**Driverless low-lift pallet truck**

**Who needs it and why**
- Builders of packaging lines want to deliver a truck with each line that takes finished pallets away without a driver.
- They add their own route software and sell the truck on, so it must arrive complete and tested.

**What it handles**
- 1,500 kg on a Euro pallet (1,200 x 800 x 144 mm) standing on the floor, load centred.
- It enters from the short side, through two openings 227.5 wide and 100 high, either side of a 145 mm middle block.

**Targets**
- Raise the pallet at least 100 mm clear of the floor in 4 s, to set it on wrapping turntables.
- Travel at 1 m/s laden in the main direction; climb and park on 3% ramps.
- Truck with pallet: at most 1,950 long, 1,150 wide and 1,150 high.
- Turning radius at most 1,650 mm.
- Empty mass at most 500 kg, for customers' goods lifts.
- Keep driving over floor hollows 12 mm deep.
- Four hours between charges, laden half the time.

**Surroundings and standards**
- Dry indoor floors, with people walking nearby. ISO 3691-4 applies.
- If the lift's supply fails, the load may sink at no more than 0.6 m/s.
- Existing charging docks have two sprung shoes, plus above minus, 44 mm apart and centred 85 mm above the floor. They meet the truck's side that is on the right as seen from its front.

**Service**
- Battery, drive and controls can be changed on site with hand tools and a jack.

**Volume, cost and maker**
- 100 trucks a year.
- Build cost €25,000; special tools €10,000 in all.
- The maker is a sheet and plate metalwork shop with welding and turning. Its tumbler takes nothing over 300 mm long; longer edges are broken by hand.

**Design reasoning**

**What the pallet and the floor ask**

Left and right are as seen from the front of the cabinet.

- Payload: 1,500 x 9.81 = 14.7 kN, centred 600 mm from the fork heel.
- Ramp: truck and load weigh 1,950 kg. A 3% slope takes 0.57 kN and rolling at 2% takes 0.38 kN. At a 115 mm wheel radius that is 110 N m. Starting at 0.3 m/s² raises it to 177 N m.
- Lift: payload and fork frame need about 15.7 kN.
- Pallet: forks 170 wide, 550 over both and 90 high leave 25 mm outside, 32 inside and 10 above.

**Choices that shape the truck**

| Question | Taken | Weighed | Why it loses |
|---|---|---|---|
| Drive | One steered, driven wheel in front | Two fixed wheels at different speeds | The truck would pivot about the front axle and drag the load wheels sideways: 0.6 x 12.5 kN = 7.5 kN, against about 3.8 kN of grip in front |
| Steering angle | ±90° | ±70° | Turning radius 1,666 mm |
| Springing | Drive wheel rigid, castors sprung | Drive wheel sprung to a steady 2.4 kN | Grips to 0.6 x 2.4 kN x 115 mm = 166 N m; a laden start on the ramp needs 177 |
| Lift | Hydraulic cylinder | Sliding screw | At 35% efficiency and one steady speed, 1.2 kW needs 15.7 kN x 110 mm / 420 W = 4.1 s for the least lift that will do; a pump of that power raises 122 mm in 3.1 s |
| Battery | Lithium iron phosphate, 46 kg | Lead-acid | About 117 kg for the same energy; the truck would weigh 521 kg |
| Battery's place | Flat, above the motor | Upright there | 706 + 450 = 1,156 mm before any cover |

**Drive and steering in a 345 mm deep cabinet**

The motor stands upright on its gearbox and turns with the wheel. The gearbox reaches 140 mm from the steering axis. With that axis 185 mm behind the front face, 5 mm remains to the bulkhead at full lock.

| Axis | Needed | Given |
|---|---|---|
| Traction | 110 N m steady, 177 starting | 130 rated, 260 peak, from 1.5 kW through 30:1 |
| Steering | 0.6 x 5.5 kN x 25 mm = 83 N m on the spot | 150 rated, from 400 W through 35:1 and 104:20 teeth |
| Lift | 15.7 kN, about 99 bar before friction | 23.9 kN at 150 bar on a 45 mm bore |

At 3,000 rpm the 230 mm wheel runs at 1.2 m/s. The drive tyre carries about 2.4 kN empty. Picking up the load adds 14.7 x 265 / 1,215 = 3.2 kN, for about 5.5 kN. At full lift the load wheels have swung forward and some 5 kN remains, which still grips to about 350 N m. A four-point slewing ring takes this load and the tilting moment.

Each castor hangs on an arm under a coil spring, with 450 N at the floor and 24 N more per millimetre. The deck stops the arm after 16 mm.

**Lifting heel and tips together**

One cylinder raises the fork frame, guided by two rockers and two upper links, each 131 mm between pins. Each rocker also pushes a rod inside its fork, which swings a wheel carrier down. Rollers in rails could guide the frame too, but the rods would still need cranks, and the rockers already are cranks.

A tandem carries about 6 kN. With 140 mm of arm and 32 mm of lever, its rod takes 6 x 140 / 32 = 26 kN, most at the start of the lift. That gives:

- 26,000 / (2 x 20 x 20) = 32 N/mm² on the rod's dry PTFE-lined bushes;
- 26,000 / 157 = 166 N/mm² in the rod's M16 adjusting stud.

The lever passes 3.9 mm under the fork's top plate, so it can hardly be longer. The stud sets each rod in place and takes up welding errors. We expect the forks to stay level within 1 mm, still to be tested.

A 2.5 mm orifice sits in the cylinder's port. After a hose burst, oil leaves at about 94 m/s: 4.9 mm² x 94 / 1,590 mm² = 0.29 m/s at the forks.

**Seeing people round a pallet truck**

Three safety scanners look out of a slot 140 to 195 mm above the floor. Two at opposite corners would cover a plain box, but the fork heel hides a pocket beside it, so the third stands at the other rear corner. The slot's back walls are set in to let them see along the sides.

**Pieces that need no expensive tools**

| Pieces | Material | Process and what it asks |
|---|---|---|
| Deck, bulkhead, webs, lugs | S355, 12.7 mm | Laser, tap, weld; pin bores reamed in line afterwards |
| Forks | S235, 6.35 mm | Laser, fold to a channel with 8 mm inside radii |
| Rockers, carrier arms; upper links | S355, 12.7; 19.05 mm | Laser; welded on turned hubs |
| Linkage pins | 42CrMo4 | Turn, induction harden, grind |
| Ring gear, pinion | 42CrMo4 | Turn, hob |
| Cabinet cage | S235 tube | Saw, drill, weld |
| Panels and side covers | DC01, 1.9 mm | Laser; side covers rolled at the corners; edges broken by hand |
| Bumper, skirts | S235, 3.04 mm | Laser, roll |
| Top cap | ABS | Vacuum form with 3° draft, rout |
| Electrical trays | Aluminium 5052 | Laser, tap; 7.94 mm holds threads and spreads heat |
| Fork noses | Aluminium 6061 | Mill |
| Charging block, contacts | Acetal, brass | Laser and mill; turn |

The tooling budget settles the top cap: an injection mould over a metre wide would cost more than all of it. Plates and sheets are cut and bent without dies of their own. Milling, hobbing, hardening, grinding and vacuum forming lie outside the maker's trades and must be bought in.

**Bought parts**

Motors, gearboxes, slewing ring, wheels, bearings, bushes, cylinder, power pack, battery, controllers, scanners, sensors and switches are catalogue items.

**Leads that must move**

- The motor's six leads form an upright band that winds round the steering axis without twisting.
- The fork sensors' trunk and the camera's lead hang in loops between bulkhead and heel. At full lift they bend at 64 and 59 mm, at least eight cable diameters.
- The oil hose has two 80 mm bends; its limit is 75.
- Tip sensor leads run in steel tubes inside the forks.

**Assembly and service**

1. Weld, ream and coat the chassis, forks and cage.
2. Fit castors and drive carrier, then raise the drive unit through the wheel well.
3. Fit the cylinder; build the linkage into the forks and pin them on.
4. Bolt on the cage; fit shelf, trays, power pack, scanners and battery through its openings.
5. Fit the covers and test.

With the front panel and the turret's cable bracket off and the cabinet jacked up about 520 mm, eight screws free the drive unit downward. Before they are loosened, the cabinet must rest on stands and the jack must carry the drive unit, which weighs about 50 kg; where the stands bear on the tilted chassis, and what keeps them from slipping there, has to be worked out before release. The model has no seats for them yet. The battery slides out in front.

**Check against the brief**

| Target | Verdict |
|---|---|
| 1,500 kg | To be tested; of the load path, only the cylinder's push and the rods' bushes and studs are worked out above; forks, arms, pins and welds must follow before release |
| Euro pallet openings | Met, 10 mm clear above the forks |
| 100 mm clear in 4 s | Met: 212 - 100 = 112 mm, in 3.1 s |
| 1 m/s; 3% ramp | Met: 1.2 m/s; 110 of 130 N m. The brake's 300 N m hold on 13% |
| Length, width, height | Met: 1,746 over the key switch at mid-lift, 1,031 over the charging pads, 1,031 over the stub antenna |
| Turning radius | Met: about 1,475 mm |
| Mass | To be weighed: 450 kg, estimated |
| 12 mm hollows | Met at the drive wheel with a new tyre, by 16 mm of castor travel; the 4.76 mm that it may wear before the castor shim comes out leaves about 11, so the shim must be split into thinner ones. Met at the load wheels on the way, once the computer is programmed for it: a tandem that drops 12 mm takes its carrier down about 11, and forks fully down leave 8.5 mm of room, so once they are clear of a pallet the computer runs the pump for 0.5 s, which raises them 122 x 0.5 / 3.1 = 20 mm, and it lowers them again before the next pallet. Missed while the forks pass into or out of a pallet, since they must be fully down there: hollows deeper than about 9 mm ground the carriers. This stays open: either the carriers get more room below, or the buyer keeps the floor flatter where pallets stand, which we have yet to ask |
| Four hours | To be tested: 4.1 kWh at an estimated mean of 0.64 kW gives about 6 h |
| ISO 3691-4 | Not met behind the heel plate and between raised forks, where no safety-rated sensor looks for people; the rest to be assessed and tested |
| Sinking speed | Met by calculation: 0.29 m/s |
| Charging dock | Met: pads 44 apart, centred 85 high |
| Service on site | Missed for the drive: changing it takes stands besides the jack, and their seats are still to be worked out. Battery and controls: access provided; to be tried |
| Build cost, tools | Not costed: parts, labour and the cap's mould must be summed up against €25,000 and €10,000 before release. Sheet parts without dies, a formed cap, one drive wheel and catalogue units serve both |

Weak spots that stay open until the buyer, still to be asked, agrees to them:

- A 5 mm step must be taken rolling. From a standstill the front load wheels need about 400 N m, against 260; where the truck may stop at such a step, it must be ramped.
- A hollow deeper than 16 mm, or 11 with a worn tyre, puts about 3 kN on each castor, which is rated at 2 kN, and leaves the drive wheel without grip; besides splitting the shim, hollows deeper than 12 mm must be filled.
- A load hides the way behind, so travel forks first is held to 0.3 m/s.
- The lowered wheel carriers clear the floor by 8.5 mm.
- The battery is a lift for two people.

One we do not accept: the scanners miss 0.12 m² right behind the heel plate with the forks down, and the floor between the forks with them raised; only a camera and sensors without a safety rating watch there. Before release a safety-rated sensor must be added, at some cost, that keeps truck and forks still while anyone stands in either place and yet lets a pallet in. The model does not have this sensor yet.

design.py (build123d, millimetres) builds the pieces and their assembly, and ends with product, the parts list, where each made piece names the folder of its shop programs. Its other words: bodies: what moves as one, the first standing still; joins: how the copies of a body hold; joints: a tree, each at 0 in the pose drawn; stops: copies that meet at the end of a range; loops: pins that close a linkage; couples: gears, screws, belts and cables; rolls: how it runs on the floor; springs: their two ends; cables: drawn only; order: each copy with the way it comes from, and how far; show: about six seconds of the product at work; along: threaded on before the wire is fixed; carries: the load of its use; yearly: how many are made in a year; spec: the ratings, loads, sizes and flows of such a product; drives: what moves each axis; tools: tool points with their payload; unit: two parts of one bought reducer or screw. Part 1 of 5:

FILE: design.py
"""Driverless low-lift pallet truck, 1,500 kg. x across, y from the front face toward the fork tips, z up."""

import functools
import math

from build123d import *


# Stock gauges
SKIN, SHEET, PLATE_5, PLATE_6, PLATE_8, PLATE_10, PLATE_13, PLATE_16, PLATE_19 = 1.9, 3.04, 4.76, 6.35, 7.94, 9.53, 12.7, 15.88, 19.05
CLEAR = {3: 3.4, 4: 4.5, 5: 5.5, 6: 6.6, 8: 9, 10: 11, 12: 13.5}  # clearance holes, ISO 273 medium
ROOMY = {5: 6.5, 6: 7.5}  # for screws that go into a weldment
PITCH = {3: 0.5, 4: 0.7, 5: 0.8, 6: 1, 8: 1.25, 10: 1.5, 12: 1.75, 16: 2}
TAP_DRILL = {3: 2.5, 4: 3.3, 5: 4.2, 6: 5, 8: 6.8, 10: 8.5, 12: 10.2, 16: 14}
COUNTERBORE, COUNTERSINK = {6: 11}, 22.4  # for ISO 4762 heads, and ISO 10642 M10
LEAD_IN, REAM_STOCK = 0.5, 0.5
EDGE_BREAK = 0.3  # cut edges are broken by hand; it is drawn on the thin covers only
SIDES = (-1, 1)

# Cabinet
HALF_WIDTH, DEPTH, FRONT_RADIUS = 510, 345, 70
REAR_RADIUS = 28
BUMPER_BOTTOM, SKIRT_BOTTOM, SLOT_BOTTOM, SLOT_TOP = 35, 42, 140, 195
PANEL_BOTTOM, SIDE_SEAM, PANEL_TOP, GAP = 287, 513, 927, 1
SEAM_X = 421.5
BUMPER_END, STRIP_END, STRIP_Z, STRIP_HEIGHT, STRIP_THICK, STRIP_GAP = 85, 82, 97, 20, 4, 20.4
LENS_X, LENS_Z, LENS_SIZE, LENS_THICK = 148, 125, (80, 22), 3
BUMPER_SCREW, SKIRT_SCREW = (365, 48), (125, 52)  # (x, z) and (y, z)
SKIRT_REAR_SCREWS = (290, 450)  # x
POST_Y, POST_WIDTH = 70, 55
PANEL_SCREW_X, COVER_SCREW_X, RAIL_SCREW_X = 411, 432, 160
RAIL_Z = (297, 689, 917)
PANEL_SCREW_Z = (RAIL_Z[0], 502, *RAIL_Z[1:])
LOWER_COVER_SCREW_Z, UPPER_COVER_SCREW_Z = PANEL_SCREW_Z[:2], (528, 725, RAIL_Z[2])
KEY_LOCK, RELEASE_BUTTON = (378, 737), (327, 727)  # (x, z)
CONTROL_HOLE = 22.5  # IEC 60947-5-1 panel cut-out, 22.3 +0.4

# Top cap
CAP_BOTTOM, CAP_FRONT, CAP_TOP, CAP_SLOPE, CAP_RIDGE = PANEL_TOP + GAP, 955, 1018, 18, 60
CAP_DRAFT, CAP_EDGE = 3, 11
CAP_WALL = 5.65
RAMP_HALF, RAMP_START, RAMP_SLOPE, RAMP_WALL_SLOPE = 190, 30, 11, 45
STOP_AT, BUTTON_AT, KNOB_AT, ANTENNA_AT = (378, 97), (305, 110), (-245, 88), (407, 276)  # (x, y)
SCREEN_AT, SCREEN_SIZE, SCREEN_WINDOW, SCREEN_CORNER, SCREEN_SCREWS = 146, (260, 190), (226, 156), 6, (244, 174)  # up the ramp
STUB_AT = 266  # up the ramp
ANTENNA_HOLE, STUB_HOLE = 16.5, 6.6
CAP_SCREW_Y = (DEPTH / 2 - 85, DEPTH / 2, DEPTH / 2 + 85)

# Chassis
TOWER_HALF, TOWER_FRONT, TOWER_TOP, BULKHEAD_BOTTOM = 250, 50, 700, 50
BULKHEAD_REAR = DEPTH - SKIN
BULKHEAD_FRONT = BULKHEAD_REAR - PLATE_13
WEB_INSIDE = TOWER_HALF - PLATE_13
DECK_UNDER, UPPER_DECK_TOP = SLOT_BOTTOM - PLATE_13, SLOT_TOP + PLATE_6
WHEEL_WELL = 142
APRON_BOTTOM, APRON_END = 38, 145
WEB_WINDOWS = ((185, 245, 116, 60), (185, 535, 180, 270))  # y, z, length, height
REAR_WALL_NOTCH = (222, 560)  # half width, top
WALL_SCREW, GUARD_SCREW_X, GUARD_SCREW_Z = (100, 660), 232, (330, 560)  # (x, z)
HOSE_D, HOSE_BEND, HOSE_HOLE = 13, 80, 25  # EN 857 2SC DN6, 400 bar, which bends to R75; the holes pass its G1/4 nuts
HOSE_X, HOSE_Y, HOSE_Z = -55, 250, 378  # it rises beside the cylinder, inboard of the rockers, and passes bulkhead and left web at one height
HOSE_CLAMP_X, HOSE_CLAMP_SCREWS, HOSE_CLAMP_SIZE = -165, 26, (30, 42, 48)
LEAD_LOOPS = {"trunk": (70, 195), "camera": (-82, -195)}  # x of each hanging loop's clamp on the heel plate, and of that on the bulkhead
LEAD_CLAMP_Z, LEAD_CLAMP_REACH, LEAD_CLAMP_SCREWS, LEAD_LOOP_BOTTOM = (285, 340), 62, 28, 198
GLAND, GLAND_Z = 20, 385
GLAND_PORTS = ((LEAD_LOOPS["trunk"][1], GLAND_Z), (85, 442), (85, 532), (LEAD_LOOPS["camera"][1], GLAND_Z))  # (x, z) of the fork harness and of the lift switches' and the camera's leads
DECK_PORTS = ((-400, 85), (330, 298))  # light strip lead, charging leads
DECK_PORT, DECK_GROMMET = 40, 32
INNER_POST = (425, 145)  # between the right scanners, in the blind sectors of both
FRONT_LINER = ((-490, 88), (-450, 48), (100, 48), (345, 70), (396, 121), (396, 305), (310, 335))  # the front scanner sees along the whole bumper
REAR_LINER, WEB_FOOT = ((-490, 128), (-396, 180), (-396, 268), (-290, 335)), 70  # in the slot the webs step back behind the liner
VENT_AT, VENT_SLOT, VENT_PITCH, VENT_SLOTS = (335, 755), (100, 5), 14, 10
ISOLATOR_AT, ISOLATOR_KNOB, ISOLATOR_SCREWS = (355, 865), 44, (48, 48)  # (x, z) on the rear wall, where a hand reaches it
SERVICE_AT = (ISOLATOR_AT[0], 630)  # the service charging socket, in a like cut-out
SHELF_HALF, SHELF_FRONT, SHELF_REAR, SHELF_LIP, SHELF_BEND, SHELF_SCREW_Y = TOWER_HALF + 6, 26, 324, 40, 7, (90, 280)
SHELF_SCREW_X = TOWER_HALF - PLATE_13 / 2
TUBE_WIDE, TUBE, TUBE_WALL, TUBE_CORNER = 40, 20, 3, 4
CAGE_FOOT_X, FOOT_STUB, PILLAR_D, RIVET_NUT = 385, 32, 16, (7, 12)  # rivet nut: body, length

# Drive and steering unit
STEER_Y, WHEEL_D, WHEEL_WIDTH, WHEEL_PCD = 185, 230, 75, 80
AXLE_Z = WHEEL_D / 2
HELICAL_RATIO, BEVEL_RATIO, LAYSHAFT_X = 4, 7.5, 75
GEARBOX_TOP, MOTOR_FLANGE, MOTOR_PCD = 285, 12, 141
MODULE, RING_TEETH, PINION_TEETH, BACKLASH, PLANETARY_RATIO = 2.5, 104, 20, 0.1, 35  # the slewing ring passes the pinion
RING_WIDTH, PINION_WIDTH, PINION_BORE, KEY_WIDTH, KEY_REACH = 20, 22, 16, 5, 10.3  # key DIN 6885 5 x 5
KEYWAY = KEY_WIDTH + 0.06  # D10, that standard's sliding seat; the end screw clamps the pinion to its shoulder
RING_BORE, INNER_PCD, RACE_D, OUTER_PCD, SLEW_D, SLEW_HEIGHT, SLEW_SCREWS = 160, 182, 205, 228, 250, 24, 8
SPIGOT_HEIGHT, SPIGOT_PLAY, MOTOR_SEAT, DOWEL = 26, 0.06, 152, (8, 28)
DOWEL_DEPTH, DOWEL_HOLE, DOWEL_SLOT = 16, 8.02, (10, 8.05)  # ISO 2338 m6, pressed into the outer race; slot: length, width
SLEW_Z = GEARBOX_TOP + RING_WIDTH
CARRIER_Z = SLEW_Z + SLEW_HEIGHT + 1
CARRIER_TOP = CARRIER_Z + PLATE_16
PINION_Z = GEARBOX_TOP - 2
PINION_REACH, PINION_ANGLE, GEARMOTOR_SCREWS, GEARMOTOR_NOSE = MODULE * (RING_TEETH + PINION_TEETH) / 2, 225, 60, 44
STEER_RANGE, STEER_STOP, DOG_D, DOG_HEIGHT = 90, 95, 16, 20
SWITCH_ANGLES, SWITCH_POST_REACH, SWITCH_POST_ANGLES, SWITCH_POST = (-97, 0, 97), 135, (-45, 45), 30
CARRIER_END, CARRIER_FRONT, CARRIER_REAR, CARRIER_SHOULDER = 228, 161, 140, 135  # from the steering axis
LEDGE_REACH, LEDGE_LENGTH, LEDGE_SCREW_X, LEDGE_SCREW_Y = 48, 200, 206, (-75, 0, 75)
LEDGE_TAB, LEDGE_TAB_Y, TAB_PLAY = (10, 30), 60, 0.25  # tab: depth, length
LEDGE_SLOT, LEDGE_WASHER = (18, 13), (10.5, 25, 4)  # the right row of screws may lie 4 off across and 1.5 along

# Sprung castors. The drive wheel is fixed in the chassis, so its load grows with the payload.
CASTOR_X, CASTOR_Y, CASTOR_HOLES, CASTOR_PLATE, CASTOR_PLATE_SIZE = 340, 210, (60, 80), 6, (84, 104)
CASTOR_D, CASTOR_WIDTH, CASTOR_TRAIL, CASTOR_HEIGHT = 80, 32, 38, 102
CASTOR_ARM_Z = CASTOR_HEIGHT + PLATE_5
CASTOR_PIVOT_X, CASTOR_NECK, CASTOR_LUG_ROOT = 180, 80, 64
REAMER_PORT, DRIVER_PORT = 26, 14  # in the bulkhead, in line with the lugs' bores; in the apron behind the bumper, in line with the pin's screw
CASTOR_WINDOW, CASTOR_WINDOW_X = (134, 114), 256  # the window's inner edge stops the arm, with the castor 16 up
SPRING_X, SPRING_D, SPRING_WIRE, SPRING_COILS, SPRING_FREE = 284, 40, 6, 6, 82  # at the castor 450 N, and 24 more a mm
SLEEVE_D, SLEEVE_LENGTH, SLEEVE_FLANGE, HANGER_LENGTH, HANGER_WASHER, HANGER_SLOT = 27, 54, (44, 6), 110, (13, 24, 2.5), (18, 14)
SPRING_FITTED = SLOT_TOP - SLEEVE_FLANGE[1] - CASTOR_ARM_Z - PLATE_13

# Forks: they enter the 227.5 x 100 openings of a Euro pallet, EN 13698-1
FORK_X, FORK_WIDTH, FORK_TOP, FORK_BOTTOM, FORK_BEND, FORK_SIDE_END, FORK_TIP = 190, 170, 90, 12, 8, 1625, 1685
TONGUE_WIDTH, TONGUE_CORNER, NOSE_WIDTH, NOSE_HEIGHT = 140, 15, 164, 56
FORK_INSIDE, FORK_UNDER = FORK_WIDTH / 2 - PLATE_6, FORK_TOP - PLATE_6
CHEEK = FORK_INSIDE - PLATE_13  # from a fork's middle to the knees and seats
HEEL_Y, HEEL_HALF, HEEL_TOP, HEAD_FRONT, HOOD_FRONT, HOOD_BOTTOM = 535, 284, 600, 440, 405, 110
HOOD_TOP = HEEL_TOP + PLATE_10 + SKIN
GUARD_GAP, GUARD_LAP, GUARD_FLANGE_Z, BOW_ANGLES, BOW_SKIRT = 4, 8, (290, 590), (-16, 44), 8  # the hood passes the guard too closely for a finger
HEEL_FRONT = HEEL_Y - PLATE_10
HOOD_TOP_SCREWS, HOOD_SIDE_SCREW_Z = (460, 60), (160, 540)
TIP_SENSOR_Z, NOSE_SCREW_X, NOSE_GRIP = 55, 50, 20
CONDUIT_D, CONDUIT_WALL, CONDUIT_BEND = 14, 1, 120  # EN 10305 tube: its bore and bends pass a moulded M8 plug, 10 x 35
CONDUIT_X, CONDUIT_Z, TIP_LEAD_X = FORK_X - FORK_INSIDE + CONDUIT_D / 2, FORK_UNDER - FORK_BEND, 156
CONDUIT_PATH = ((CONDUIT_X, 1500), (CONDUIT_X, 730), (TIP_LEAD_X, 610), (TIP_LEAD_X, 565))  # it turns in before the knee, and ends behind the rockers
HEEL_SENSOR = (185, 118)  # it faces the pallet's cross board on the floor, and on the forks the end of the 100 wide deck board, with the pallet up to 25 aside
CAMERA_Z, CAMERA_WINDOW, CAMERA_SCREW_X = 105, (72, 22), 56
JUNCTION_AT, JUNCTION_SCREWS = (LEAD_LOOPS["trunk"][0], 370), 130
CLIP_Z, CLIP_LEADS, CLIP_HEIGHT, CLIP_TAB = (135, 330), (18, 12), 6, 2  # the tip's and the heel's lead, from the clip's screw
CLIP_SCREWS = [(s * (TIP_LEAD_X + CLIP_LEADS[0]), z) for s in SIDES for z in CLIP_Z]

# Lift linkage, as (y, z) with the forks lowered
LIFT, STROKE = 122, 125  # where the switch ends the lift, and where the piston does
OIL_BAR, RELIEF_BAR = 150, 165  # 1,500 kg asks 122 bar with the friction of bushes and seals
CHASSIS_PIN, HEEL_PIN, ROD_PIN = Vector(372, 128), Vector(498, 92), Vector(475, 64)
CARRIER_PIN, LEVER_PIN, TANDEM_PIN = Vector(1260, 29), Vector(1244, 61), Vector(1400, 40)  # lever and eye swing 3.9 under the fork's top
LINK_RISE = 350
CYLINDER_Y, CYLINDER_FOOT, CYLINDER_HEAD, CYLINDER_BORE = 430, 110, 440, 45
PIN, BIG_PIN, PIN_PLAY, PIN_FLANGE, PIN_SCREW_GAP, PIN_GROOVE = 20, 25, 0.04, 5, 6, (6, 1)  # groove: width, depth
WELD_RELIEF = 2  # under the rim of a hub pin's flange, which overhangs the fillet between knee and heel plate
# Bushes to ISO 3547, lined with PTFE, take no grease. A rod's 26 kN puts 32 MPa on two long ones, which bear 140 in a slow swing.
BUSH_D, BUSH_GRIP, LONG_SEAT, SHORT_SEAT, BUSH_FLANGE = 23, 0.05, 20, 10, (30, 1.5)
CYLINDER_BUSH = (28, 20)  # outside, length; with no flange, since the ribs shut it in
HUB_D, HUB_LENGTH, EYE_LENGTH, HUB_BORE, HUB_HOLE = 30, 128, 93, 21, 30.3
ROCKER_BOSS, HEEL_BOSS, CRANK_BOSS, CARRIER_BOSS, LEVER_BOSS, TANDEM_BOSS = 22, 24, 18, 20.5, 15, 19
SET_SCREW_ANGLES = {"crank": -90, "lever": 210, "tandem": 0}  # the lever's lies where its eye is least strained over the lift
LUG_GAP, LUG_BOSS, LUG_HEIGHT = 25, 26, 110
LUG_REACH = CHASSIS_PIN.X - BULKHEAD_REAR
CASTOR_PIVOT_Z = CASTOR_ARM_Z - HUB_D / 2
ROD_BAR, ROD_HEAD, ROD_BUTT, YOKE_LENGTH, ROD_ADJUST, ROD_THREAD = 25, (85, 80, 40), 50, 45, 48, 38  # head: reach, width at the eye and at the bar
STUD_LENGTH, STUD_HEXAGON, STUD_THREAD, STUD_FINE = 108, (19, 12), 44, 1.5  # hexagon: flats, length
ROD_SPAN = (LEVER_PIN - ROD_PIN).length
ROD_START = ROD_BUTT + YOKE_LENGTH + ROD_ADJUST
LOAD_WHEEL_D, LOAD_WHEEL_WIDTH, LOAD_TYRE, TANDEM_HALF, GUARD = 80, 70, 9, 52, 2
BEARING_BORE, BEARING_D, BEARING_WIDTH, BEARING_LAND = 20, 47, 14, 28.6  # 6204
AXLE_HALF, AXLE_THREAD, ARM_INSIDE = LOAD_WHEEL_WIDTH / 2 + GUARD, 19, 48.5
SEAT_LENGTH, SEAT_TOP, KNEE_TOE_TOP, KEEPER_SCREWS, KEEPER_LENGTH = 106, 58, 68, 56, 76
LIFT_SWITCH_REACH, LIFT_SWITCH_LEAD, LIFT_SWITCH_SCREWS = 62, 20, ((-10, 30), (-10, -30))  # the plate ends 9 from the bulkhead, clear of the lug's fillet

# Electrics
SCANNERS = ((443, 67, 135), *[(s * 456, 291, -90 - 45 * s) for s in SIDES])  # x, y, and the way its back faces; the rear right one sees what the heel hides from the left
SCANNER_SHIFTS = (8, -18, -18)  # along y, to lift each past its cage post
SCANNER_R, SCANNER_BACK, SCANNER_BOTTOM, SCANNER_TOP, SCANNER_SCREWS, SCANNER_FOOT = 51, 58, 143, 280, (60, 235), (90, 46)
TRAY_HALF, TRAY_STAND, TRAY_SCREW_U = 132, 10, 115
POWER_TRAY_Z, POWER_TRAY_SCREW_Z = (320, 880), (340, 680)
CONTROL_TRAY_Z, CONTROL_TRAY_SCREW_Z = (570, 880), (590, 680)
TRAY_FACE = TOWER_HALF + TRAY_STAND + PLATE_8
FOOT = 4  # mounting flange of the electrical units
# unit: its places on the tray (across, height), its screws' spacing and their size
POWER_UNITS = {
    "Fuse holder": ([(-60, 835)], (100, 0), 5),
    "Charge fuse": ([(60, 835)], (100, 0), 5),
    "Contactor": ([(-93, 740), (-31, 740), (31, 740), (93, 740)], (0, 80), 5),
    "Minus bar": ([(0, 660)], (190, 0), 5),
    "Traction controller": ([(0, 555)], (170, 110), 5),
    "Branch fuses": ([(0, 473)], (100, 0), 5),
    "Steering controller": ([(-35, 410)], (125, 0), 5),
    "Sounder": ([(85, 410)], (0, 75), 5),
}
CONTROL_UNITS = {"Computer": ([(-45, 665)], (0, 150), 5), "DIN rail": ([(0, 820)], (230, 0), 5)}
RAIL_UNITS = {"Converter": -90, "Terminal block": -46, "Safety controller": 24, "Router": 89}  # place along the rail
BOARD_AT, BOARD_SIZE, BOARD_HOLES, BOARD_THICK, STANDOFF = (65, 665), (80, 100), (70, 90), 1.6, 16
BOARD_PLUGS = {"supply": (-18, 42), "bus": (18, 42), "sounder": (32, -25), "valve": (-32, -25), "light": (-16, -42), "pump": (18, -42)}
BATTERY_SIZE, BATTERY_LIP, BATTERY_PLAY, CLAMP_X, CLAMP_WIDTH, CLAMP_SCREW_Y = (450, 228, 180), (14, 24), 1, 150, 50, 46
BATTERY_FRONT = SHELF_REAR - PLATE_6 - BATTERY_SIZE[1]
PACK_AT, PACK_SCREWS = (150, 372), [(s * 70, -13) for s in SIDES]  # (y, z), and from there
POWER_D, MOTOR_CABLE_D, TRUNK_D, CONTROL_D, SENSOR_D, CABLE_BEND = 10, 7, 8, 6, 4, 3.5  # fixed bends in diameters; what flexes keeps 8 or more
LOOP_CLAMP, LOOP_CLAMP_SCREWS, LOOP_CLAMP_REACH, CLAMP_GRIP = (35, 630), 90, 22, 20  # (x, z) on the bulkhead
TURRET_CLAMP, TURRET_BRACKET_SCREWS = (92, -36), [(46, s * 14) for s in SIDES]  # (x, y) from the steering axis
LOOPS_AT = {name: 10 * k - 25 for k, name in enumerate(("U", "V", "W", "encoder", "speed", "brake"))}  # height in both clamps
PHASES, LOOP_BEND = ("U", "V", "W"), 72
CHARGE_AT, CHARGE_SPAN, CHARGE_BLOCK, CHARGE_SCREWS, CHARGE_WINDOW = (232, 85), 44, (160, 86, 10), 90, (60, 68)  # plus above minus, each on a track of its own
CHARGE_RAMP, CHARGE_SINK, CONTACT_D, CONTACT_HOLE, CONTACT_SEAT = (28, 8), (10.5, 5.5), 34, 8.1, (34.5, 4)  # ramp: length, rise; sink and seat: diameter, depth

PINION_AT = Vector(PINION_REACH, 0).rotate(Axis.Z, PINION_ANGLE)
CORNER = 5  # outside corners of cut plates


# ---------------------------------------------------------------- places and shared sketches

def facing(point, way, x_dir=None):
    """A place whose z points the given way."""
    return Location(Plane(point, x_dir=x_dir or ((0, 1, 0) if abs(way[0]) > 0.9 else (1, 0, 0)), z_dir=way))


def on_x(x, y=0, z=0, way=1):
    return facing((x, y, z), (way, 0, 0))


def on_y(x, y, z, way=-1):
    return facing((x, y, z), (0, way, 0))


def polar(reach, angle):
    return reach * math.cos(math.radians(angle)), reach * math.sin(math.radians(angle))


def bolt_circle(pcd, count, first=0):
    return [polar(pcd / 2, first + 360 * k / count) for k in range(count)]


def pattern(across, along):
    """Two or four holes about a middle."""
    return sorted({(a * across / 2, b * along / 2) for a in SIDES for b in SIDES})


def plan(inset=0.0):
    """The cabinet's outline seen from above."""
    with BuildSketch() as outline:
        with Locations((0, DEPTH / 2)):
            Rectangle(2 * (HALF_WIDTH - inset), DEPTH - 2 * inset)
        fillet(outline.vertices().group_by(Axis.Y)[0], FRONT_RADIUS - inset)
        fillet(outline.vertices().group_by(Axis.Y)[-1], REAR_RADIUS - inset)
    return outline.sketch


def folded(path, thickness, radii):
    """The section of a bent strip. The metal lies left of the path; radii are inside ones."""
    near = [Vector(p) for p in path]
    left = [(b - a).normalized().rotate(Axis.Z, 90) for a, b in zip(near, near[1:])]
    far = [p + (a + b) * (thickness / (1 + a.dot(b))) for p, a, b in zip(near, [left[0], *left], [*left, left[-1]])]
    with BuildSketch() as strip:
        Polygon(*far[::-1], *near, align=None)
        for k, radius in enumerate(radii, 1):
            inside, outside = (far[k], near[k]) if left[k - 1].cross(left[k]).Z > 0 else (near[k], far[k])
            fillet(strip.vertices().sort_by_distance(inside)[0], radius)
            fillet(strip.vertices().sort_by_distance(outside)[0], radius + thickness)
    return strip.sketch


def wrap(path, thickness, inset=0.0):
    """A strip that follows the cabinet's outline anticlockwise, round its corners."""
    return folded(path, thickness, [(FRONT_RADIUS if y < DEPTH / 2 else REAR_RADIUS) - inset - thickness for _, y in path[1:-1]])


def lever_outline(*bosses):
    """Round bosses (centre, radius), listed anticlockwise and joined by tangents."""
    centres, radii = [Vector(c) for c, _ in bosses], [r for _, r in bosses]
    out = []
    for k, (a, r) in enumerate(zip(centres, radii)):
        span = centres[(k + 1) % len(bosses)] - a
        out.append(span.normalized().rotate(Axis.Z, -math.degrees(math.acos((r - radii[(k + 1) % len(bosses)]) / span.length))))
    with BuildSketch() as outline:
        with BuildLine():
            for k, (a, r) in enumerate(zip(centres, radii)):
                TangentArc(a + out[k - 1] * r, a + out[k] * r, tangent=out[k - 1].rotate(Axis.Z, 90))
                Line(a + out[k] * r, centres[(k + 1) % len(bosses)] + out[k] * radii[(k + 1) % len(bosses)])
        make_face()
    return outline.sketch


def half_section(*points):
    """Half of a round piece's section, as (radius, z)."""
    with BuildSketch(Plane.XZ) as half:
        Polygon(*points, align=None)
    return half.sketch


def ring_section(bore, outside, z0, z1, edge=0.0):
    """Half of a ring's section, with its four edges broken."""
    a, b = bore / 2, outside / 2
    if not edge:
        return half_section((a, z0), (b, z0), (b, z1), (a, z1))
    return half_section((a + edge, z0), (b - edge, z0), (b, z0 + edge), (b, z1 - edge), (b - edge, z1), (a + edge, z1), (a, z1 - edge), (a, z0 + edge))


@functools.cache
def blind_thread(size, depth, floor=None):
    """The room of a blind tapped hole below z = 0: the thread, the core hole (two pitches deeper, or down to floor) and the drill's point."""
    core, floor = TAP_DRILL[size] / 2, floor or depth + 2 * PITCH[size]
    with BuildPart() as room:
        revolve(half_section((0, 0), (0, -floor - core / math.tan(math.radians(59))), (core, -floor), (core, -depth), (size / 2, -depth), (size / 2, 0)), Axis.Z)
    return room.part


def reamed(size, thickness):
    """The room of an H7 bore through a plate, with a lead-in at both ends."""
    r, c = size / 2, LEAD_IN
    with BuildPart() as room:
        revolve(half_section((0, 0), (r + c, 0), (r, c), (r, thickness - c), (r + c, thickness), (0, thickness)), Axis.Z)
    return room.part


def pin_seat(pin):
    """The room of a flanged pin's bore, and of the tapped hole for the screw that locks it."""
    with BuildPart() as room:
        add(reamed(pin, PLATE_13))
        with Locations((pin / 2 + PIN_SCREW_GAP, 0)):
            Cylinder(5 / 2, PLATE_13, align=UP)
    return room.part


def clevis_seat(boss):
    """The room of a plain pin's bore, and of the tapped hole along +x for its set screw."""
    with BuildPart() as room:
        add(reamed(PIN, PLATE_13))
        with Locations(on_x(0, 0, PLATE_13 / 2)):
            Cylinder(5 / 2, boss, align=UP)
    return room.part


def gear_outline(teeth):
    """Involute teeth, 20 degrees, with a tooth on +x."""
    pitch = MODULE * teeth / 2
    base, root, tip = pitch * math.cos(math.radians(20)), pitch - 1.25 * MODULE, pitch + MODULE
    involute = lambda r: math.tan(a := math.acos(min(base / r, 1))) - a
    half = lambda r: math.degrees((math.pi * MODULE / 2 - BACKLASH) / (2 * pitch) + involute(pitch) - involute(r))
    low = max(base, root)
    with BuildSketch() as outline:
        with BuildLine():
            for k in range(teeth):
                middle = 360 * k / teeth
                for s in SIDES:
                    ThreePointArc(*[polar(r, middle + s * half(r)) for r in (low, (2 * low + tip) / 3, tip)])
                    if low > root:
                        Line(polar(root, middle + s * half(low)), polar(low, middle + s * half(low)))
                ThreePointArc(*[polar(tip, middle + s * half(tip)) for s in (-1, 0, 1)])
                ThreePointArc(polar(root, middle + half(low)), polar(root, middle + 180 / teeth), polar(root, middle + 360 / teeth - half(low)))
        make_face()
    return outline.sketch


def tube_section(width, height):
    with BuildSketch() as section:
        RectangleRounded(width, height, TUBE_CORNER)
        RectangleRounded(width - 2 * TUBE_WALL, height - 2 * TUBE_WALL, TUBE_CORNER - TUBE_WALL, mode=Mode.SUBTRACT)
    return section.sketch


UP = (Align.CENTER, Align.CENTER, Align.MIN)
DOWN = (Align.CENTER, Align.CENTER, Align.MAX)
HALF_TURN = Pos(0, DEPTH, 0) * Rot(0, 0, 180)  # about the cabinet's middle
SLOPE = Pos(0, 0, CAP_FRONT) * Rot(CAP_SLOPE, 0, 0)
RAMP = Pos(0, RAMP_START, CAP_FRONT + RAMP_START * math.tan(math.radians(CAP_SLOPE))) * Rot(RAMP_SLOPE, 0, 0)


def on_slope(x, y):
    return SLOPE * Pos(x, y / math.cos(math.radians(CAP_SLOPE)))


STOP_PLACES = [on_slope(s * STOP_AT[0], STOP_AT[1]) for s in SIDES]
BUTTON_PLACE, SELECTOR_PLACE = [on_slope(s * BUTTON_AT[0], BUTTON_AT[1]) for s in SIDES]
KNOB_PLACE = on_slope(*KNOB_AT)
CONTROL_PLACES = [*STOP_PLACES, BUTTON_PLACE, SELECTOR_PLACE, KNOB_PLACE]
ANTENNA_PLACES = [Pos(s * ANTENNA_AT[0], ANTENNA_AT[1], CAP_TOP) for s in SIDES]
SCREEN_PLACE, STUB_PLACE = RAMP * Pos(0, SCREEN_AT), RAMP * Pos(0, STUB_AT)
SCANNER_PLACES = [Pos(x, y) * Rot(0, 0, angle) for x, y, angle in SCANNERS]
CHARGER = on_x(HALF_WIDTH, *CHARGE_AT)
SCANNER_FOOT_SCREWS = [(SCANNER_BACK + SCANNER_FOOT[1] - 16, s * SCANNER_SCREWS[0] / 2) for s in SIDES]
CAGE_FEET = [(s * CAGE_FOOT_X, y) for y in (SKIN + TUBE / 2, DEPTH - SKIN - TUBE / 2) for s in SIDES]
CLAMP_SCREWS = [(s * CLAMP_X + u, CLAMP_SCREW_Y) for s in SIDES for u, _ in pattern(CLAMP_WIDTH / 2, 0)]
FRONT_SCREWS = [(s * PANEL_SCREW_X, z) for s in SIDES for z in PANEL_SCREW_Z] + [(s * RAIL_SCREW_X, z) for s in SIDES for z in RAIL_Z]
REAR_SCREWS = [*FRONT_SCREWS[:8], *[(s * RAIL_SCREW_X, RAIL_Z[2]) for s in SIDES]]
WALL_SCREWS, GUARD_SCREWS = [(s * WALL_SCREW[0], WALL_SCREW[1]) for s in SIDES], [(s * GUARD_SCREW_X, z) for s in SIDES for z in GUARD_SCREW_Z]
PLACING_SCREWS, SLOTTED_SCREWS = [[(s * LEDGE_SCREW_X, y) for y in LEDGE_SCREW_Y] for s in SIDES]
HEEL_CLAMP_SCREWS, BULKHEAD_CLAMP_SCREWS = [[(legs[k] + s * LEAD_CLAMP_SCREWS / 2, z) for legs in LEAD_LOOPS.values() for s in SIDES] for k, z in enumerate(LEAD_CLAMP_Z)]
HANGERS = [(s * SPRING_X, CASTOR_Y) for s in SIDES]
GEARMOTOR_PLACE = Pos(PINION_AT) * Rot(0, 0, PINION_ANGLE)
INNER_SCREWS, OUTER_SCREWS = [bolt_circle(pcd, SLEW_SCREWS, 180 / SLEW_SCREWS) for pcd in (INNER_PCD, OUTER_PCD)]
DOWELS = [polar(OUTER_PCD / 2, angle) for angle in (0, 180)]
LINK = HEEL_PIN - CHASSIS_PIN
LINK_ANGLE = math.degrees(math.asin(LINK.Y / LINK.length))
LINK_SWING = math.degrees(math.asin((LINK.Y + LIFT) / LINK.length)) - LINK_ANGLE
LIFT_SWITCHES = [polar(LIFT_SWITCH_REACH, LINK_ANGLE - LIFT_SWITCH_LEAD), polar(LIFT_SWITCH_REACH, LINK_ANGLE + LINK_SWING + LIFT_SWITCH_LEAD)]  # 2 inside the link's edges


# ---------------------------------------------------------------- covers

def deburred(sheet, edge_break):
    """A cover with its outline and slots broken on both faces; with 0, as the laser leaves it. Screw heads and bezels hide the round holes."""
    if not edge_break:
        return sheet
    with BuildPart() as cover:
        add(sheet)
        normals = {}
        for face in cover.faces():
            for edge in face.edges().filter_by(lambda e: e.length > 2 * SHEET and not e.is_closed):
                normals.setdefault(edge, []).append(face.normal_at(edge @ 0.5))
        chamfer([edge for edge, sides in normals.items() if sides[0].dot(sides[-1]) < 0.5], edge_break)
    return cover.part


def make_front_panel(edge_break=EDGE_BREAK):
    with BuildPart() as panel:
        with BuildSketch():
            with Locations((0, (PANEL_BOTTOM + PANEL_TOP) / 2)):
                RectangleRounded(2 * SEAM_X - GAP, PANEL_TOP - PANEL_BOTTOM, 1)
            with Locations(*FRONT_SCREWS):
                Circle(ROOMY[5] / 2, mode=Mode.SUBTRACT)
            with Locations(KEY_LOCK, RELEASE_BUTTON):
                Circle(CONTROL_HOLE / 2, mode=Mode.SUBTRACT)
        extrude(amount=SKIN)
    return deburred(panel.part, edge_break)


def make_rear_wall(edge_break=EDGE_BREAK):
    half, top = REAR_WALL_NOTCH
    with BuildPart() as wall:
        with BuildSketch():
            with Locations((0, (PANEL_BOTTOM + PANEL_TOP) / 2)):
                RectangleRounded(2 * SEAM_X - GAP, PANEL_TOP - PANEL_BOTTOM, 1)
            with Locations((0, PANEL_BOTTOM)):
                RectangleRounded(2 * half, 2 * (top - PANEL_BOTTOM), CORNER, mode=Mode.SUBTRACT)
            with Locations(*REAR_SCREWS, *WALL_SCREWS, *GUARD_SCREWS):
                Circle(ROOMY[5] / 2, mode=Mode.SUBTRACT)
            with Locations(ISOLATOR_AT, SERVICE_AT):
                Circle(ISOLATOR_KNOB / 2 + 0.5, mode=Mode.SUBTRACT)
                with Locations(*pattern(*ISOLATOR_SCREWS)):
                    Circle(CLEAR[5] / 2, mode=Mode.SUBTRACT)
            with Locations(*[(s * VENT_AT[0], VENT_AT[1]) for s in SIDES]):  # cooling slots behind both bays
                with GridLocations(0, VENT_PITCH, 1, VENT_SLOTS):
                    SlotOverall(*VENT_SLOT, mode=Mode.SUBTRACT)
        extrude(amount=SKIN)
    return deburred(wall.part, edge_break)


def side_cover(bottom, top, screw_heights):
    """The right cover, from the front seam round both corners to the rear seam."""
    edge = SEAM_X + GAP / 2
    with BuildPart() as cover:
        extrude(Pos(0, 0, bottom) * wrap([(edge, 0), (HALF_WIDTH, 0), (HALF_WIDTH, DEPTH), (edge, DEPTH)], SKIN), top - bottom, dir=(0, 0, 1))
        with Locations(*[on_y(COVER_SCREW_X, 0, z) for z in screw_heights]):
            Hole(ROOMY[5] / 2)
    return cover.part


def mirrored(piece):
    with BuildPart() as twin:
        add(mirror(piece, Plane.YZ, mode=Mode.PRIVATE))
    return twin.part


def make_upper_cover_right(edge_break=EDGE_BREAK):
    return deburred(side_cover(SIDE_SEAM + GAP / 2, PANEL_TOP, UPPER_COVER_SCREW_Z), edge_break)


def make_upper_cover_left(edge_break=EDGE_BREAK):
    return mirrored(make_upper_cover_right(edge_break))


def make_lower_cover_right(edge_break=EDGE_BREAK):
    return deburred(side_cover(PANEL_BOTTOM, SIDE_SEAM - GAP / 2, LOWER_COVER_SCREW_Z), edge_break)


def make_lower_cover_left(edge_break=EDGE_BREAK):
    return mirrored(make_lower_cover_right(edge_break))


def make_band(edge_break=EDGE_BREAK):
    """Hides the scanners' bodies, between the slot and the panels."""
    end = TOWER_HALF + GAP / 2
    with BuildPart() as band:
        path = [(-end, DEPTH), (-HALF_WIDTH, DEPTH), (-HALF_WIDTH, 0), (HALF_WIDTH, 0), (HALF_WIDTH, DEPTH), (end, DEPTH)]
        extrude(Pos(0, 0, SLOT_TOP) * wrap(path, SKIN), PANEL_BOTTOM - GAP - SLOT_TOP, dir=(0, 0, 1))
    return deburred(band.part, edge_break)


def front_wrap(end, thickness, inset=0.0):
    x = HALF_WIDTH - inset
    return wrap([(-x, end), (-x, inset), (x, inset), (x, end)], thickness, inset)


def make_bumper(edge_break=EDGE_BREAK):
    """Below the light strip."""
    with BuildPart() as bumper:
        extrude(Pos(0, 0, BUMPER_BOTTOM) * front_wrap(BUMPER_END, SHEET), STRIP_Z - STRIP_GAP / 2 - BUMPER_BOTTOM, dir=(0, 0, 1))
        with Locations(*[on_y(s * BUMPER_SCREW[0], 0, BUMPER_SCREW[1]) for s in SIDES]):
            Hole(ROOMY[6] / 2, 2 * SHEET)
    return deburred(bumper.part, edge_break)


def make_fascia(edge_break=EDGE_BREAK):
    """Above the light strip, with the amber lenses' windows."""
    bottom = STRIP_Z + STRIP_GAP / 2
    with BuildPart() as fascia:
        extrude(Pos(0, 0, bottom) * front_wrap(BUMPER_END, SHEET), SLOT_BOTTOM - bottom, dir=(0, 0, 1))
        with BuildSketch(Plane.XZ):
            with Locations(*[(s * LENS_X, LENS_Z) for s in SIDES]):
                RectangleRounded(LENS_SIZE[0] + 0.6, LENS_SIZE[1] + 0.6, 2.3)
        extrude(amount=-SHEET, mode=Mode.SUBTRACT)
    return deburred(fascia.part, edge_break)


STRIP_SLEEVE = (11, 10)


def make_light_strip():
    with BuildPart() as strip:
        extrude(Pos(0, 0, -STRIP_HEIGHT / 2) * front_wrap(STRIP_END, STRIP_THICK, SHEET - STRIP_THICK), STRIP_HEIGHT, dir=(0, 0, 1))
        with Locations(on_y(DECK_PORTS[0][0], SHEET, 0, 1)):
            Cylinder(STRIP_SLEEVE[0] / 2, STRIP_SLEEVE[1], align=UP)  # the lead's moulded sleeve
    return strip.part


def make_amber_lens():
    with BuildPart() as lens:
        with BuildSketch():
            RectangleRounded(*LENS_SIZE, 2)
        extrude(amount=LENS_THICK)
    return lens.part


def skirt(charging):
    with BuildPart() as side:
        path = [(HALF_WIDTH, BUMPER_END + GAP / 2), (HALF_WIDTH, DEPTH), (TOWER_HALF + GAP / 2, DEPTH)]
        extrude(Pos(0, 0, SKIRT_BOTTOM) * wrap(path, SHEET), SLOT_BOTTOM - SKIRT_BOTTOM, dir=(0, 0, 1))
        with Locations(on_x(HALF_WIDTH, *SKIRT_SCREW), *[on_y(x, DEPTH, DECK_UNDER + PLATE_13 / 2) for x in SKIRT_REAR_SCREWS]):
            Hole(ROOMY[5] / 2, 2 * SHEET)
        if charging:
            with BuildSketch(CHARGER):
                RectangleRounded(*CHARGE_WINDOW, CORNER)
                with Locations(*pattern(CHARGE_SCREWS, 0)):
                    Circle(CLEAR[5] / 2)
            extrude(amount=-SHEET, mode=Mode.SUBTRACT)
    return side.part


def make_skirt_right(edge_break=EDGE_BREAK):
    return deburred(skirt(True), edge_break)


def make_skirt_left(edge_break=EDGE_BREAK):
    return mirrored(deburred(skirt(False), edge_break))


@functools.cache
def cap_body(inset=0.0, below=0.0):
    """The top cap as a solid: its outside, or with an inset its inside, carried on below the rim."""
    lean, rise = math.tan(math.radians(CAP_DRAFT)), math.tan(math.radians(CAP_SLOPE))
    front, top = CAP_FRONT - inset / math.cos(math.radians(CAP_SLOPE)), CAP_TOP - inset
    flare, shoulder = 40, inset * math.tan(math.radians(RAMP_WALL_SLOPE / 2))
    high = flare * math.tan(math.radians(RAMP_WALL_SLOPE))
    with BuildPart() as body:
        extrude(Pos(0, 0, CAP_BOTTOM - below) * plan(inset - below * lean), CAP_TOP - CAP_BOTTOM + below + 5, taper=CAP_DRAFT)
        with BuildSketch(Plane.YZ) as side_view:
            Polygon((-20, CAP_BOTTOM - below), (DEPTH + 20, CAP_BOTTOM - below), (DEPTH + 20, top), ((top - front) / rise, top), (-20, front - 20 * rise), align=None)
            fillet(side_view.vertices().group_by(Axis.Y)[-1].sort_by(Axis.X)[0], CAP_RIDGE - inset)
        extrude(amount=HALF_WIDTH + 20, both=True, mode=Mode.INTERSECT)
        fillet([e for e in body.edges() if e.bounding_box().min.Z > CAP_BOTTOM + 1 and e.length < 2 * HALF_WIDTH - 4 * CAP_EDGE], CAP_EDGE - inset)
        with BuildSketch(Plane(RAMP * Location(Plane.XZ))) as trough:
            half = RAMP_HALF + shoulder
            Polygon((-half, -inset), (half, -inset), (half + flare, high - inset), (-half - flare, high - inset), align=None)
            fillet(trough.vertices().group_by(Axis.Y)[0], 6 + inset)
        extrude(amount=-DEPTH, mode=Mode.SUBTRACT)
        rim = body.edges().filter_by(lambda e: max(abs(v.X) for v in e.vertices()) < RAMP_HALF + flare and e.center().Z > front)
        fillet(rim - rim.filter_by(RAMP.y_axis), CAP_EDGE - inset)
    return body.part


def make_top_cap():
    with BuildPart() as cap:
        add(cap_body())
        add(cap_body(CAP_WALL, 5), mode=Mode.SUBTRACT)
        with Locations(*CONTROL_PLACES):
            Hole(CONTROL_HOLE / 2, 2 * CAP_WALL)
        with Locations(*ANTENNA_PLACES):
            Hole(ANTENNA_HOLE / 2, 2 * CAP_WALL)
        with Locations(STUB_PLACE):
            Hole(STUB_HOLE / 2, 2 * CAP_WALL)
        with BuildSketch(SCREEN_PLACE):
            RectangleRounded(*SCREEN_WINDOW, SCREEN_CORNER)
            with Locations(*pattern(*SCREEN_SCREWS)):
                Circle(CLEAR[4] / 2)
        extrude(amount=2 * CAP_WALL, both=True, mode=Mode.SUBTRACT)
    return cap.part


def make_cap_bracket():
    """Bonded inside the cap's side wall; its foot lies on the cage's top rail."""
    lean, height = math.tan(math.radians(CAP_DRAFT)), 36
    wall = HALF_WIDTH - CAP_WALL + GAP * lean - 0.1
    with BuildPart() as bracket:
        section = folded([(SEAM_X - 14, 0), (wall, 0), (wall - height * lean, height)], SKIN, [2])
        extrude(Plane.XZ * section, (CAP_SCREW_Y[2] - CAP_SCREW_Y[0]) / 2 + 14, both=True)
        with Locations(*[(SEAM_X, y - DEPTH / 2) for y in CAP_SCREW_Y]):
            Hole(8.7 / 2)  # M6 self-clinching nuts
    return bracket.part


# ---------------------------------------------------------------- cabinet cage

def make_cage_post_right():
    """Stands in front on the right and, turned half round, behind on the left."""
    with BuildPart() as post:
        extrude(tube_section(TUBE_WIDE, TUBE), PANEL_TOP - PANEL_BOTTOM)
        for x, heights in ((PANEL_SCREW_X, PANEL_SCREW_Z), (COVER_SCREW_X, LOWER_COVER_SCREW_Z + UPPER_COVER_SCREW_Z)):
            with Locations(*[on_y(x - SEAM_X, -TUBE / 2, z - PANEL_BOTTOM) for z in heights]):
                Hole(RIVET_NUT[0] / 2, 2 * TUBE_WALL)
    return post.part


def make_cage_post_left():
    return mirrored(make_cage_post_right())


def make_cross_rail():
    with BuildPart() as rail:
        extrude(Plane.YZ * tube_section(TUBE, TUBE), SEAM_X - TUBE_WIDE / 2, both=True)
        with Locations(*[on_y(s * RAIL_SCREW_X, -TUBE / 2, 0) for s in SIDES]):
            Hole(RIVET_NUT[0] / 2, 2 * TUBE_WALL)
    return rail.part


def make_foot_rail():
    """The lowest cross rail. Here, in the stubs and in the head rails a screw's head passes one wall and bears on the other."""
    with BuildPart() as rail:
        add(make_cross_rail())
        with Locations(*[(s * CAGE_FOOT_X, 0, TUBE / 2) for s in SIDES]):
            CounterBoreHole(ROOMY[6] / 2, COUNTERBORE[6] / 2, TUBE / 2)
    return rail.part


def make_foot_stub():
    """The foot of a rear post. No rail runs along the sides down here, so that the bays stand open."""
    with BuildPart() as stub:
        extrude(Plane.YZ * tube_section(TUBE, TUBE), FOOT_STUB)
        with Locations((SEAM_X - TUBE_WIDE / 2 - CAGE_FOOT_X, 0, TUBE / 2)):
            CounterBoreHole(ROOMY[6] / 2, COUNTERBORE[6] / 2, TUBE / 2)
    return stub.part


def make_head_rail():
    with BuildPart() as rail:
        extrude(Plane.XZ * tube_section(TUBE_WIDE, TUBE), DEPTH / 2 - SKIN - TUBE, both=True)
        with Locations(*[facing((0, y - DEPTH / 2, -TUBE / 2), (0, 0, -1)) for y in CAP_SCREW_Y]):
            CounterBoreHole(ROOMY[6] / 2, COUNTERBORE[6] / 2, TUBE / 2)
    return rail.part


def spacer(outside, wall, length):
    with BuildPart() as tube:
        Cylinder(outside / 2, length, align=UP)
        Hole(outside / 2 - wall)
    return tube.part


def make_pillar():
    """Stands on the upper deck and carries a foot of the cage."""
    with BuildPart() as pillar:
        Cylinder(PILLAR_D / 2, PANEL_BOTTOM - UPPER_DECK_TOP, align=DOWN)
        add(blind_thread(6, 12), mode=Mode.SUBTRACT)
    return pillar.part


def make_deck():
    """Floor of the scanner slot. The drive unit passes through its well, and the castor arms rise into its windows."""
    with BuildPart() as deck:
        with BuildSketch():
            add(plan(SHEET))
            with Locations((0, STEER_Y)):
                Circle(WHEEL_WELL, mode=Mode.SUBTRACT)
                Rectangle(WHEEL_WELL, DEPTH, align=(Align.CENTER, Align.MIN), mode=Mode.SUBTRACT)
            with Locations((0, BULKHEAD_FRONT)):
                Rectangle(2 * TOWER_HALF, DEPTH, align=(Align.CENTER, Align.MIN), mode=Mode.SUBTRACT)
            with Locations(*DECK_PORTS):
                Circle(DECK_PORT / 2, mode=Mode.SUBTRACT)
            with Locations((0, TOWER_FRONT)):
                Rectangle(WHEEL_WELL, TOWER_FRONT - SHEET, align=(Align.CENTER, Align.MAX))
            with Locations(*[(s * (CASTOR_WINDOW_X + CASTOR_WINDOW[0] / 2), CASTOR_Y) for s in SIDES]):
                RectangleRounded(*CASTOR_WINDOW, CORNER, mode=Mode.SUBTRACT)
        extrude(amount=PLATE_13)
        with Locations(*[on_y(s * x, DEPTH - SHEET, PLATE_13 / 2, 1) for s in SIDES for x in SKIRT_REAR_SCREWS]):
            add(blind_thread(5, 11), mode=Mode.SUBTRACT)
    return deck.part


def make_upper_deck():
    """Ceiling of the scanner slot; it carries the scanners and the cage, and backs the castors' springs."""
    with BuildPart() as deck:
        with BuildSketch():
            add(plan(SKIN))
            with Locations((0, TOWER_FRONT)):
                Rectangle(2 * TOWER_HALF, DEPTH, align=(Align.CENTER, Align.MIN), mode=Mode.SUBTRACT)
            for (x, y, _), shift in zip(SCANNERS, SCANNER_SHIFTS):
                with Locations((x, y + shift / 2)):
                    SlotCenterToCenter(abs(shift), 2 * SCANNER_R + 4, rotation=90, mode=Mode.SUBTRACT)
                if y > DEPTH / 2:  # open to the corner, with blunt ends
                    with Locations((x + math.copysign(SCANNER_R, x), y + shift + SCANNER_R)):
                        Rectangle(3 * SCANNER_R, 3 * SCANNER_R, mode=Mode.SUBTRACT)
            with Locations(*DECK_PORTS):
                Circle(DECK_PORT / 2, mode=Mode.SUBTRACT)
        extrude(amount=PLATE_6)
        with Locations(*[place * Pos(*p) for place in SCANNER_PLACES for p in SCANNER_FOOT_SCREWS]):
            Hole(6 / 2)
        with Locations(*HANGERS):
            Hole(12 / 2)
    return deck.part


def make_bulkhead():
    with BuildPart() as bulkhead:
        with BuildSketch():
            with Locations((0, (BULKHEAD_BOTTOM + TOWER_TOP) / 2)):
                RectangleRounded(2 * TOWER_HALF, TOWER_TOP - BULKHEAD_BOTTOM, CORNER)
            with Locations((HOSE_X, HOSE_Z)):
                Circle(HOSE_HOLE / 2, mode=Mode.SUBTRACT)
            with Locations(*[(s * CASTOR_PIVOT_X, CASTOR_PIVOT_Z) for s in SIDES]):
                Circle(REAMER_PORT / 2, mode=Mode.SUBTRACT)
        extrude(amount=PLATE_13)
        with Locations(*GLAND_PORTS):
            Hole(GLAND / 2)  # M20 x 1.5
        with Locations(*WALL_SCREWS, *GUARD_SCREWS, *[(LOOP_CLAMP[0], LOOP_CLAMP[1] + v) for _, v in pattern(0, LOOP_CLAMP_SCREWS)], *BULKHEAD_CLAMP_SCREWS):
            Hole(5 / 2)
    return bulkhead.part


def make_web():
    """Side wall of the tower round the drive unit; both have the holes of either side."""
    with BuildPart() as web:
        with BuildSketch():
            with Locations((TOWER_FRONT, SLOT_BOTTOM)):
                Rectangle(BULKHEAD_FRONT - TOWER_FRONT, TOWER_TOP - SLOT_BOTTOM, align=Align.MIN)
                Rectangle(WEB_FOOT - TOWER_FRONT, SLOT_TOP - SLOT_BOTTOM, align=Align.MIN, mode=Mode.SUBTRACT)
            for y, z, length, height in WEB_WINDOWS:
                with Locations((y, z)):
                    RectangleRounded(length, height, 25, mode=Mode.SUBTRACT)
            with Locations((HOSE_Y, HOSE_Z)):
                Circle(HOSE_HOLE / 2, mode=Mode.SUBTRACT)
            with Locations(*[(STEER_Y + s * LEDGE_TAB_Y, CARRIER_Z - PLATE_13) for s in SIDES]):  # the ledge's tabs rest in these
                Rectangle(LEDGE_TAB[1] + TAB_PLAY, PLATE_13 + 2 * TAB_PLAY, align=(Align.CENTER, Align.MIN), mode=Mode.SUBTRACT)
        extrude(amount=PLATE_13)
        with Locations(*[(STEER_Y + s * TRAY_SCREW_U, z) for s in SIDES for z in sorted({*POWER_TRAY_SCREW_Z, *CONTROL_TRAY_SCREW_Z})]):
            Hole(6 / 2)
        with Locations(*[(PACK_AT[0] + u, PACK_AT[1] + v) for u, v in PACK_SCREWS]):
            Hole(8 / 2)
        with Locations(*[on_y(y, TOWER_TOP, PLATE_13 / 2, 1) for y in SHELF_SCREW_Y]):
            add(blind_thread(6, 14), mode=Mode.SUBTRACT)
    return web.part


def lug_outline(reach, root):
    """About its pin, with its root toward -x."""
    with BuildSketch() as outline:
        add(lever_outline(((0, 0), LUG_BOSS), ((-reach, root / 2 - 20), 20), ((-reach, 20 - root / 2), 20)))
        split(bisect_by=Plane.YZ.offset(-reach))
    return outline.sketch


def make_link_lug():
    with BuildPart() as lug:
        extrude(lug_outline(LUG_REACH, LUG_HEIGHT), PLATE_13, dir=(0, 0, 1))
        add(pin_seat(PIN), mode=Mode.SUBTRACT)
        with Locations(*LIFT_SWITCH_SCREWS):
            Hole(5 / 2)
    return lug.part


def make_rocker_lug():
    with BuildPart() as lug:
        extrude(lug_outline(LUG_REACH, LUG_HEIGHT), PLATE_13, dir=(0, 0, 1))
        add(reamed(BUSH_D, PLATE_13), mode=Mode.SUBTRACT)
    return lug.part


def make_castor_lug():
    with BuildPart() as lug:
        extrude(lug_outline(DECK_UNDER - CASTOR_PIVOT_Z, CASTOR_LUG_ROOT), PLATE_13, dir=(0, 0, 1))
        add(pin_seat(PIN), mode=Mode.SUBTRACT)
    return lug.part


def make_foot_rib():
    """Carries the cylinder's foot out from the bulkhead."""
    root, boss = BULKHEAD_REAR - CYLINDER_Y, LUG_BOSS + 2
    with BuildPart() as rib:
        with BuildSketch():
            with BuildLine():
                Polyline((0, boss), (-boss - 6, boss), (root + 20, 290), (root, 290), (root, BULKHEAD_BOTTOM + 10 - CYLINDER_FOOT), (0, -boss))
                ThreePointArc((0, -boss), (boss, 0), (0, boss))
            make_face()
        extrude(amount=PLATE_13)
        add(pin_seat(BIG_PIN), mode=Mode.SUBTRACT)
    return rib.part


def make_ledge():
    """Carries an end of the drive carrier. Two tabs place it in its web."""
    with BuildPart() as ledge:
        with BuildSketch() as outline:
            with Locations((WEB_INSIDE - LEDGE_SCREW_X, 0)):
                Rectangle(LEDGE_REACH, LEDGE_LENGTH, align=(Align.MAX, Align.CENTER))
            fillet(outline.vertices().group_by(Axis.X)[0], 3 * CORNER)
            with Locations(*[(WEB_INSIDE - LEDGE_SCREW_X, s * LEDGE_TAB_Y) for s in SIDES]):
                Rectangle(*LEDGE_TAB, align=(Align.MIN, Align.CENTER))
        extrude(amount=PLATE_13)
        with Locations(*[(0, y) for y in LEDGE_SCREW_Y]):
            Hole(10 / 2)
    return ledge.part


def make_apron():
    """Backs the bumper and the light strip."""
    with BuildPart() as apron:
        extrude(Pos(0, 0, APRON_BOTTOM) * front_wrap(APRON_END, PLATE_6, SHEET), DECK_UNDER - APRON_BOTTOM, dir=(0, 0, 1))
        with Locations((0, BUMPER_END, 0)):
            Box(2 * HALF_WIDTH, APRON_END, SKIRT_BOTTOM, align=(Align.CENTER, Align.MIN, Align.MIN), mode=Mode.SUBTRACT)  # steps up behind the skirts
        with Locations(*[on_y(s * BUMPER_SCREW[0], SHEET, BUMPER_SCREW[1]) for s in SIDES]):
            Hole(6 / 2, 2 * PLATE_6)
        with Locations(on_x(0, *SKIRT_SCREW)):
            Hole(5 / 2)
        with Locations(on_y(DECK_PORTS[0][0], SHEET, STRIP_Z)):
            Hole(STRIP_SLEEVE[0] / 2 + 0.5, 2 * PLATE_6)  # the light strip's lead
        with Locations(*[on_y(s * CASTOR_PIVOT_X, SHEET, CASTOR_PIVOT_Z - PIN / 2 - PIN_SCREW_GAP) for s in SIDES]):
            Hole(DRIVER_PORT / 2, 2 * PLATE_6)
    return apron.part


def make_post():
    with BuildPart() as post:
        Box(POST_WIDTH, SLOT_TOP - SLOT_BOTTOM, PLATE_13, align=Align.MIN)
    return post.part


def liner(path):
    """Back wall of the slot, set in far enough for a scanner to see past it."""
    with BuildPart() as wall:
        extrude(folded(path, SKIN, [3] * (len(path) - 2)), SLOT_TOP - SLOT_BOTTOM, dir=(0, 0, 1))
    return wall.part


def make_front_liner():
    return liner(FRONT_LINER)


def make_rear_liner():
    return liner(REAR_LINER)


def make_shelf():
    with BuildPart() as shelf:
        extrude(Plane.YZ * folded([(SHELF_FRONT, 0), (SHELF_REAR, 0), (SHELF_REAR, SHELF_LIP)], PLATE_6, [SHELF_BEND]), SHELF_HALF, both=True)
        with Locations(*[(s * SHELF_SCREW_X, y) for s in SIDES for y in SHELF_SCREW_Y]):
            Hole(ROOMY[6] / 2)
        with Locations(*CLAMP_SCREWS):
            Hole(6 / 2)
    return shelf.part


def make_battery_guide():
    """Leads the battery in and holds it sideways; it lies under the shelf's screws."""
    inner, span = BATTERY_SIZE[0] / 2 + BATTERY_PLAY - SHELF_SCREW_X, SHELF_SCREW_Y[1] - SHELF_SCREW_Y[0]
    with BuildPart() as guide:
        with BuildSketch() as outline:
            with Locations((inner, 0)):
                Rectangle(SHELF_HALF - SHELF_SCREW_X - inner, span + 40, align=(Align.MIN, Align.CENTER))
            chamfer(outline.vertices().group_by(Axis.X)[0], 2 * CORNER)
        extrude(amount=PLATE_6)
        with Locations(*pattern(0, span)):
            Hole(CLEAR[6] / 2)
    return guide.part


def make_battery_clamp():
    """Hooks over the lip of the battery's case; its slots let it push the case home against the shelf's back."""
    riser = BATTERY_FRONT - BATTERY_LIP[0] - CLAMP_SCREW_Y
    with BuildPart() as clamp:
        section = folded([(-14, 0), (riser, 0), (riser, BATTERY_LIP[1]), (riser + BATTERY_LIP[0], BATTERY_LIP[1])], SHEET, [3, 3])
        extrude(Plane.YZ * section, CLAMP_WIDTH / 2, both=True)
        with BuildSketch():
            with Locations(*pattern(CLAMP_WIDTH / 2, 0)):
                SlotCenterToCenter(4, CLEAR[6], rotation=90)
        extrude(amount=SHEET, mode=Mode.SUBTRACT)
    return clamp.part


# ---------------------------------------------------------------- forks and their frame

def make_fork():
    half = FORK_WIDTH / 2
    with BuildPart() as fork:
        section = folded([(half, FORK_BOTTOM), (half, FORK_TOP), (-half, FORK_TOP), (-half, FORK_BOTTOM)], PLATE_6, [FORK_BEND] * 2)
        extrude(Plane.XZ * section, FORK_SIDE_END - HEEL_FRONT, dir=(0, 1, 0))
        with BuildSketch(Plane.XY.offset(FORK_UNDER)) as tongue:
            with Locations((0, FORK_SIDE_END - HEEL_FRONT)):
                Rectangle(TONGUE_WIDTH, FORK_TIP - FORK_SIDE_END, align=(Align.CENTER, Align.MIN))
            fillet(tongue.vertices().group_by(Axis.Y)[-1], TONGUE_CORNER)
        extrude(amount=PLATE_6)
    return fork.part


def make_nose():
    """Guards the tip sensor, under the fork's tongue."""
    length = FORK_TIP - FORK_SIDE_END - 1
    with BuildPart() as nose:
        with BuildSketch() as outline:
            Rectangle(NOSE_WIDTH, length, align=(Align.CENTER, Align.MIN))
            fillet(outline.vertices().group_by(Axis.Y)[-1], 2 * TONGUE_CORNER - CORNER)
        extrude(amount=NOSE_HEIGHT)
        with Locations(on_y(0, length, TIP_SENSOR_Z - FORK_UNDER + NOSE_HEIGHT, 1)):
            Hole(CLEAR[12] / 2)
            with Locations(*pattern(2 * NOSE_SCREW_X, 0)):
                CounterBoreHole(CLEAR[6] / 2, COUNTERBORE[6] / 2, length - NOSE_GRIP)
    return nose.part


def make_tip_plate():
    with BuildPart() as plate:
        with BuildSketch() as outline:
            with Locations((0, FORK_UNDER - TIP_SENSOR_Z)):
                Rectangle(2 * FORK_INSIDE, NOSE_HEIGHT, align=(Align.CENTER, Align.MAX))
            chamfer(outline.vertices().group_by(Axis.Y)[-1], FORK_BEND + 1)
        extrude(amount=PLATE_13)
        Hole(12 / 2)  # M12 x 1
        with Locations(*pattern(2 * NOSE_SCREW_X, 0)):
            Hole(6 / 2)
    return plate.part


def make_conduit():
    with BuildPart() as conduit:
        with BuildLine() as path:
            FilletPolyline(*CONDUIT_PATH, radius=CONDUIT_BEND)
        with BuildSketch(on_y(*CONDUIT_PATH[0], 0)):
            Circle(CONDUIT_D / 2)
            Circle(CONDUIT_D / 2 - CONDUIT_WALL, mode=Mode.SUBTRACT)
        sweep(path=path.line)
    return conduit.part
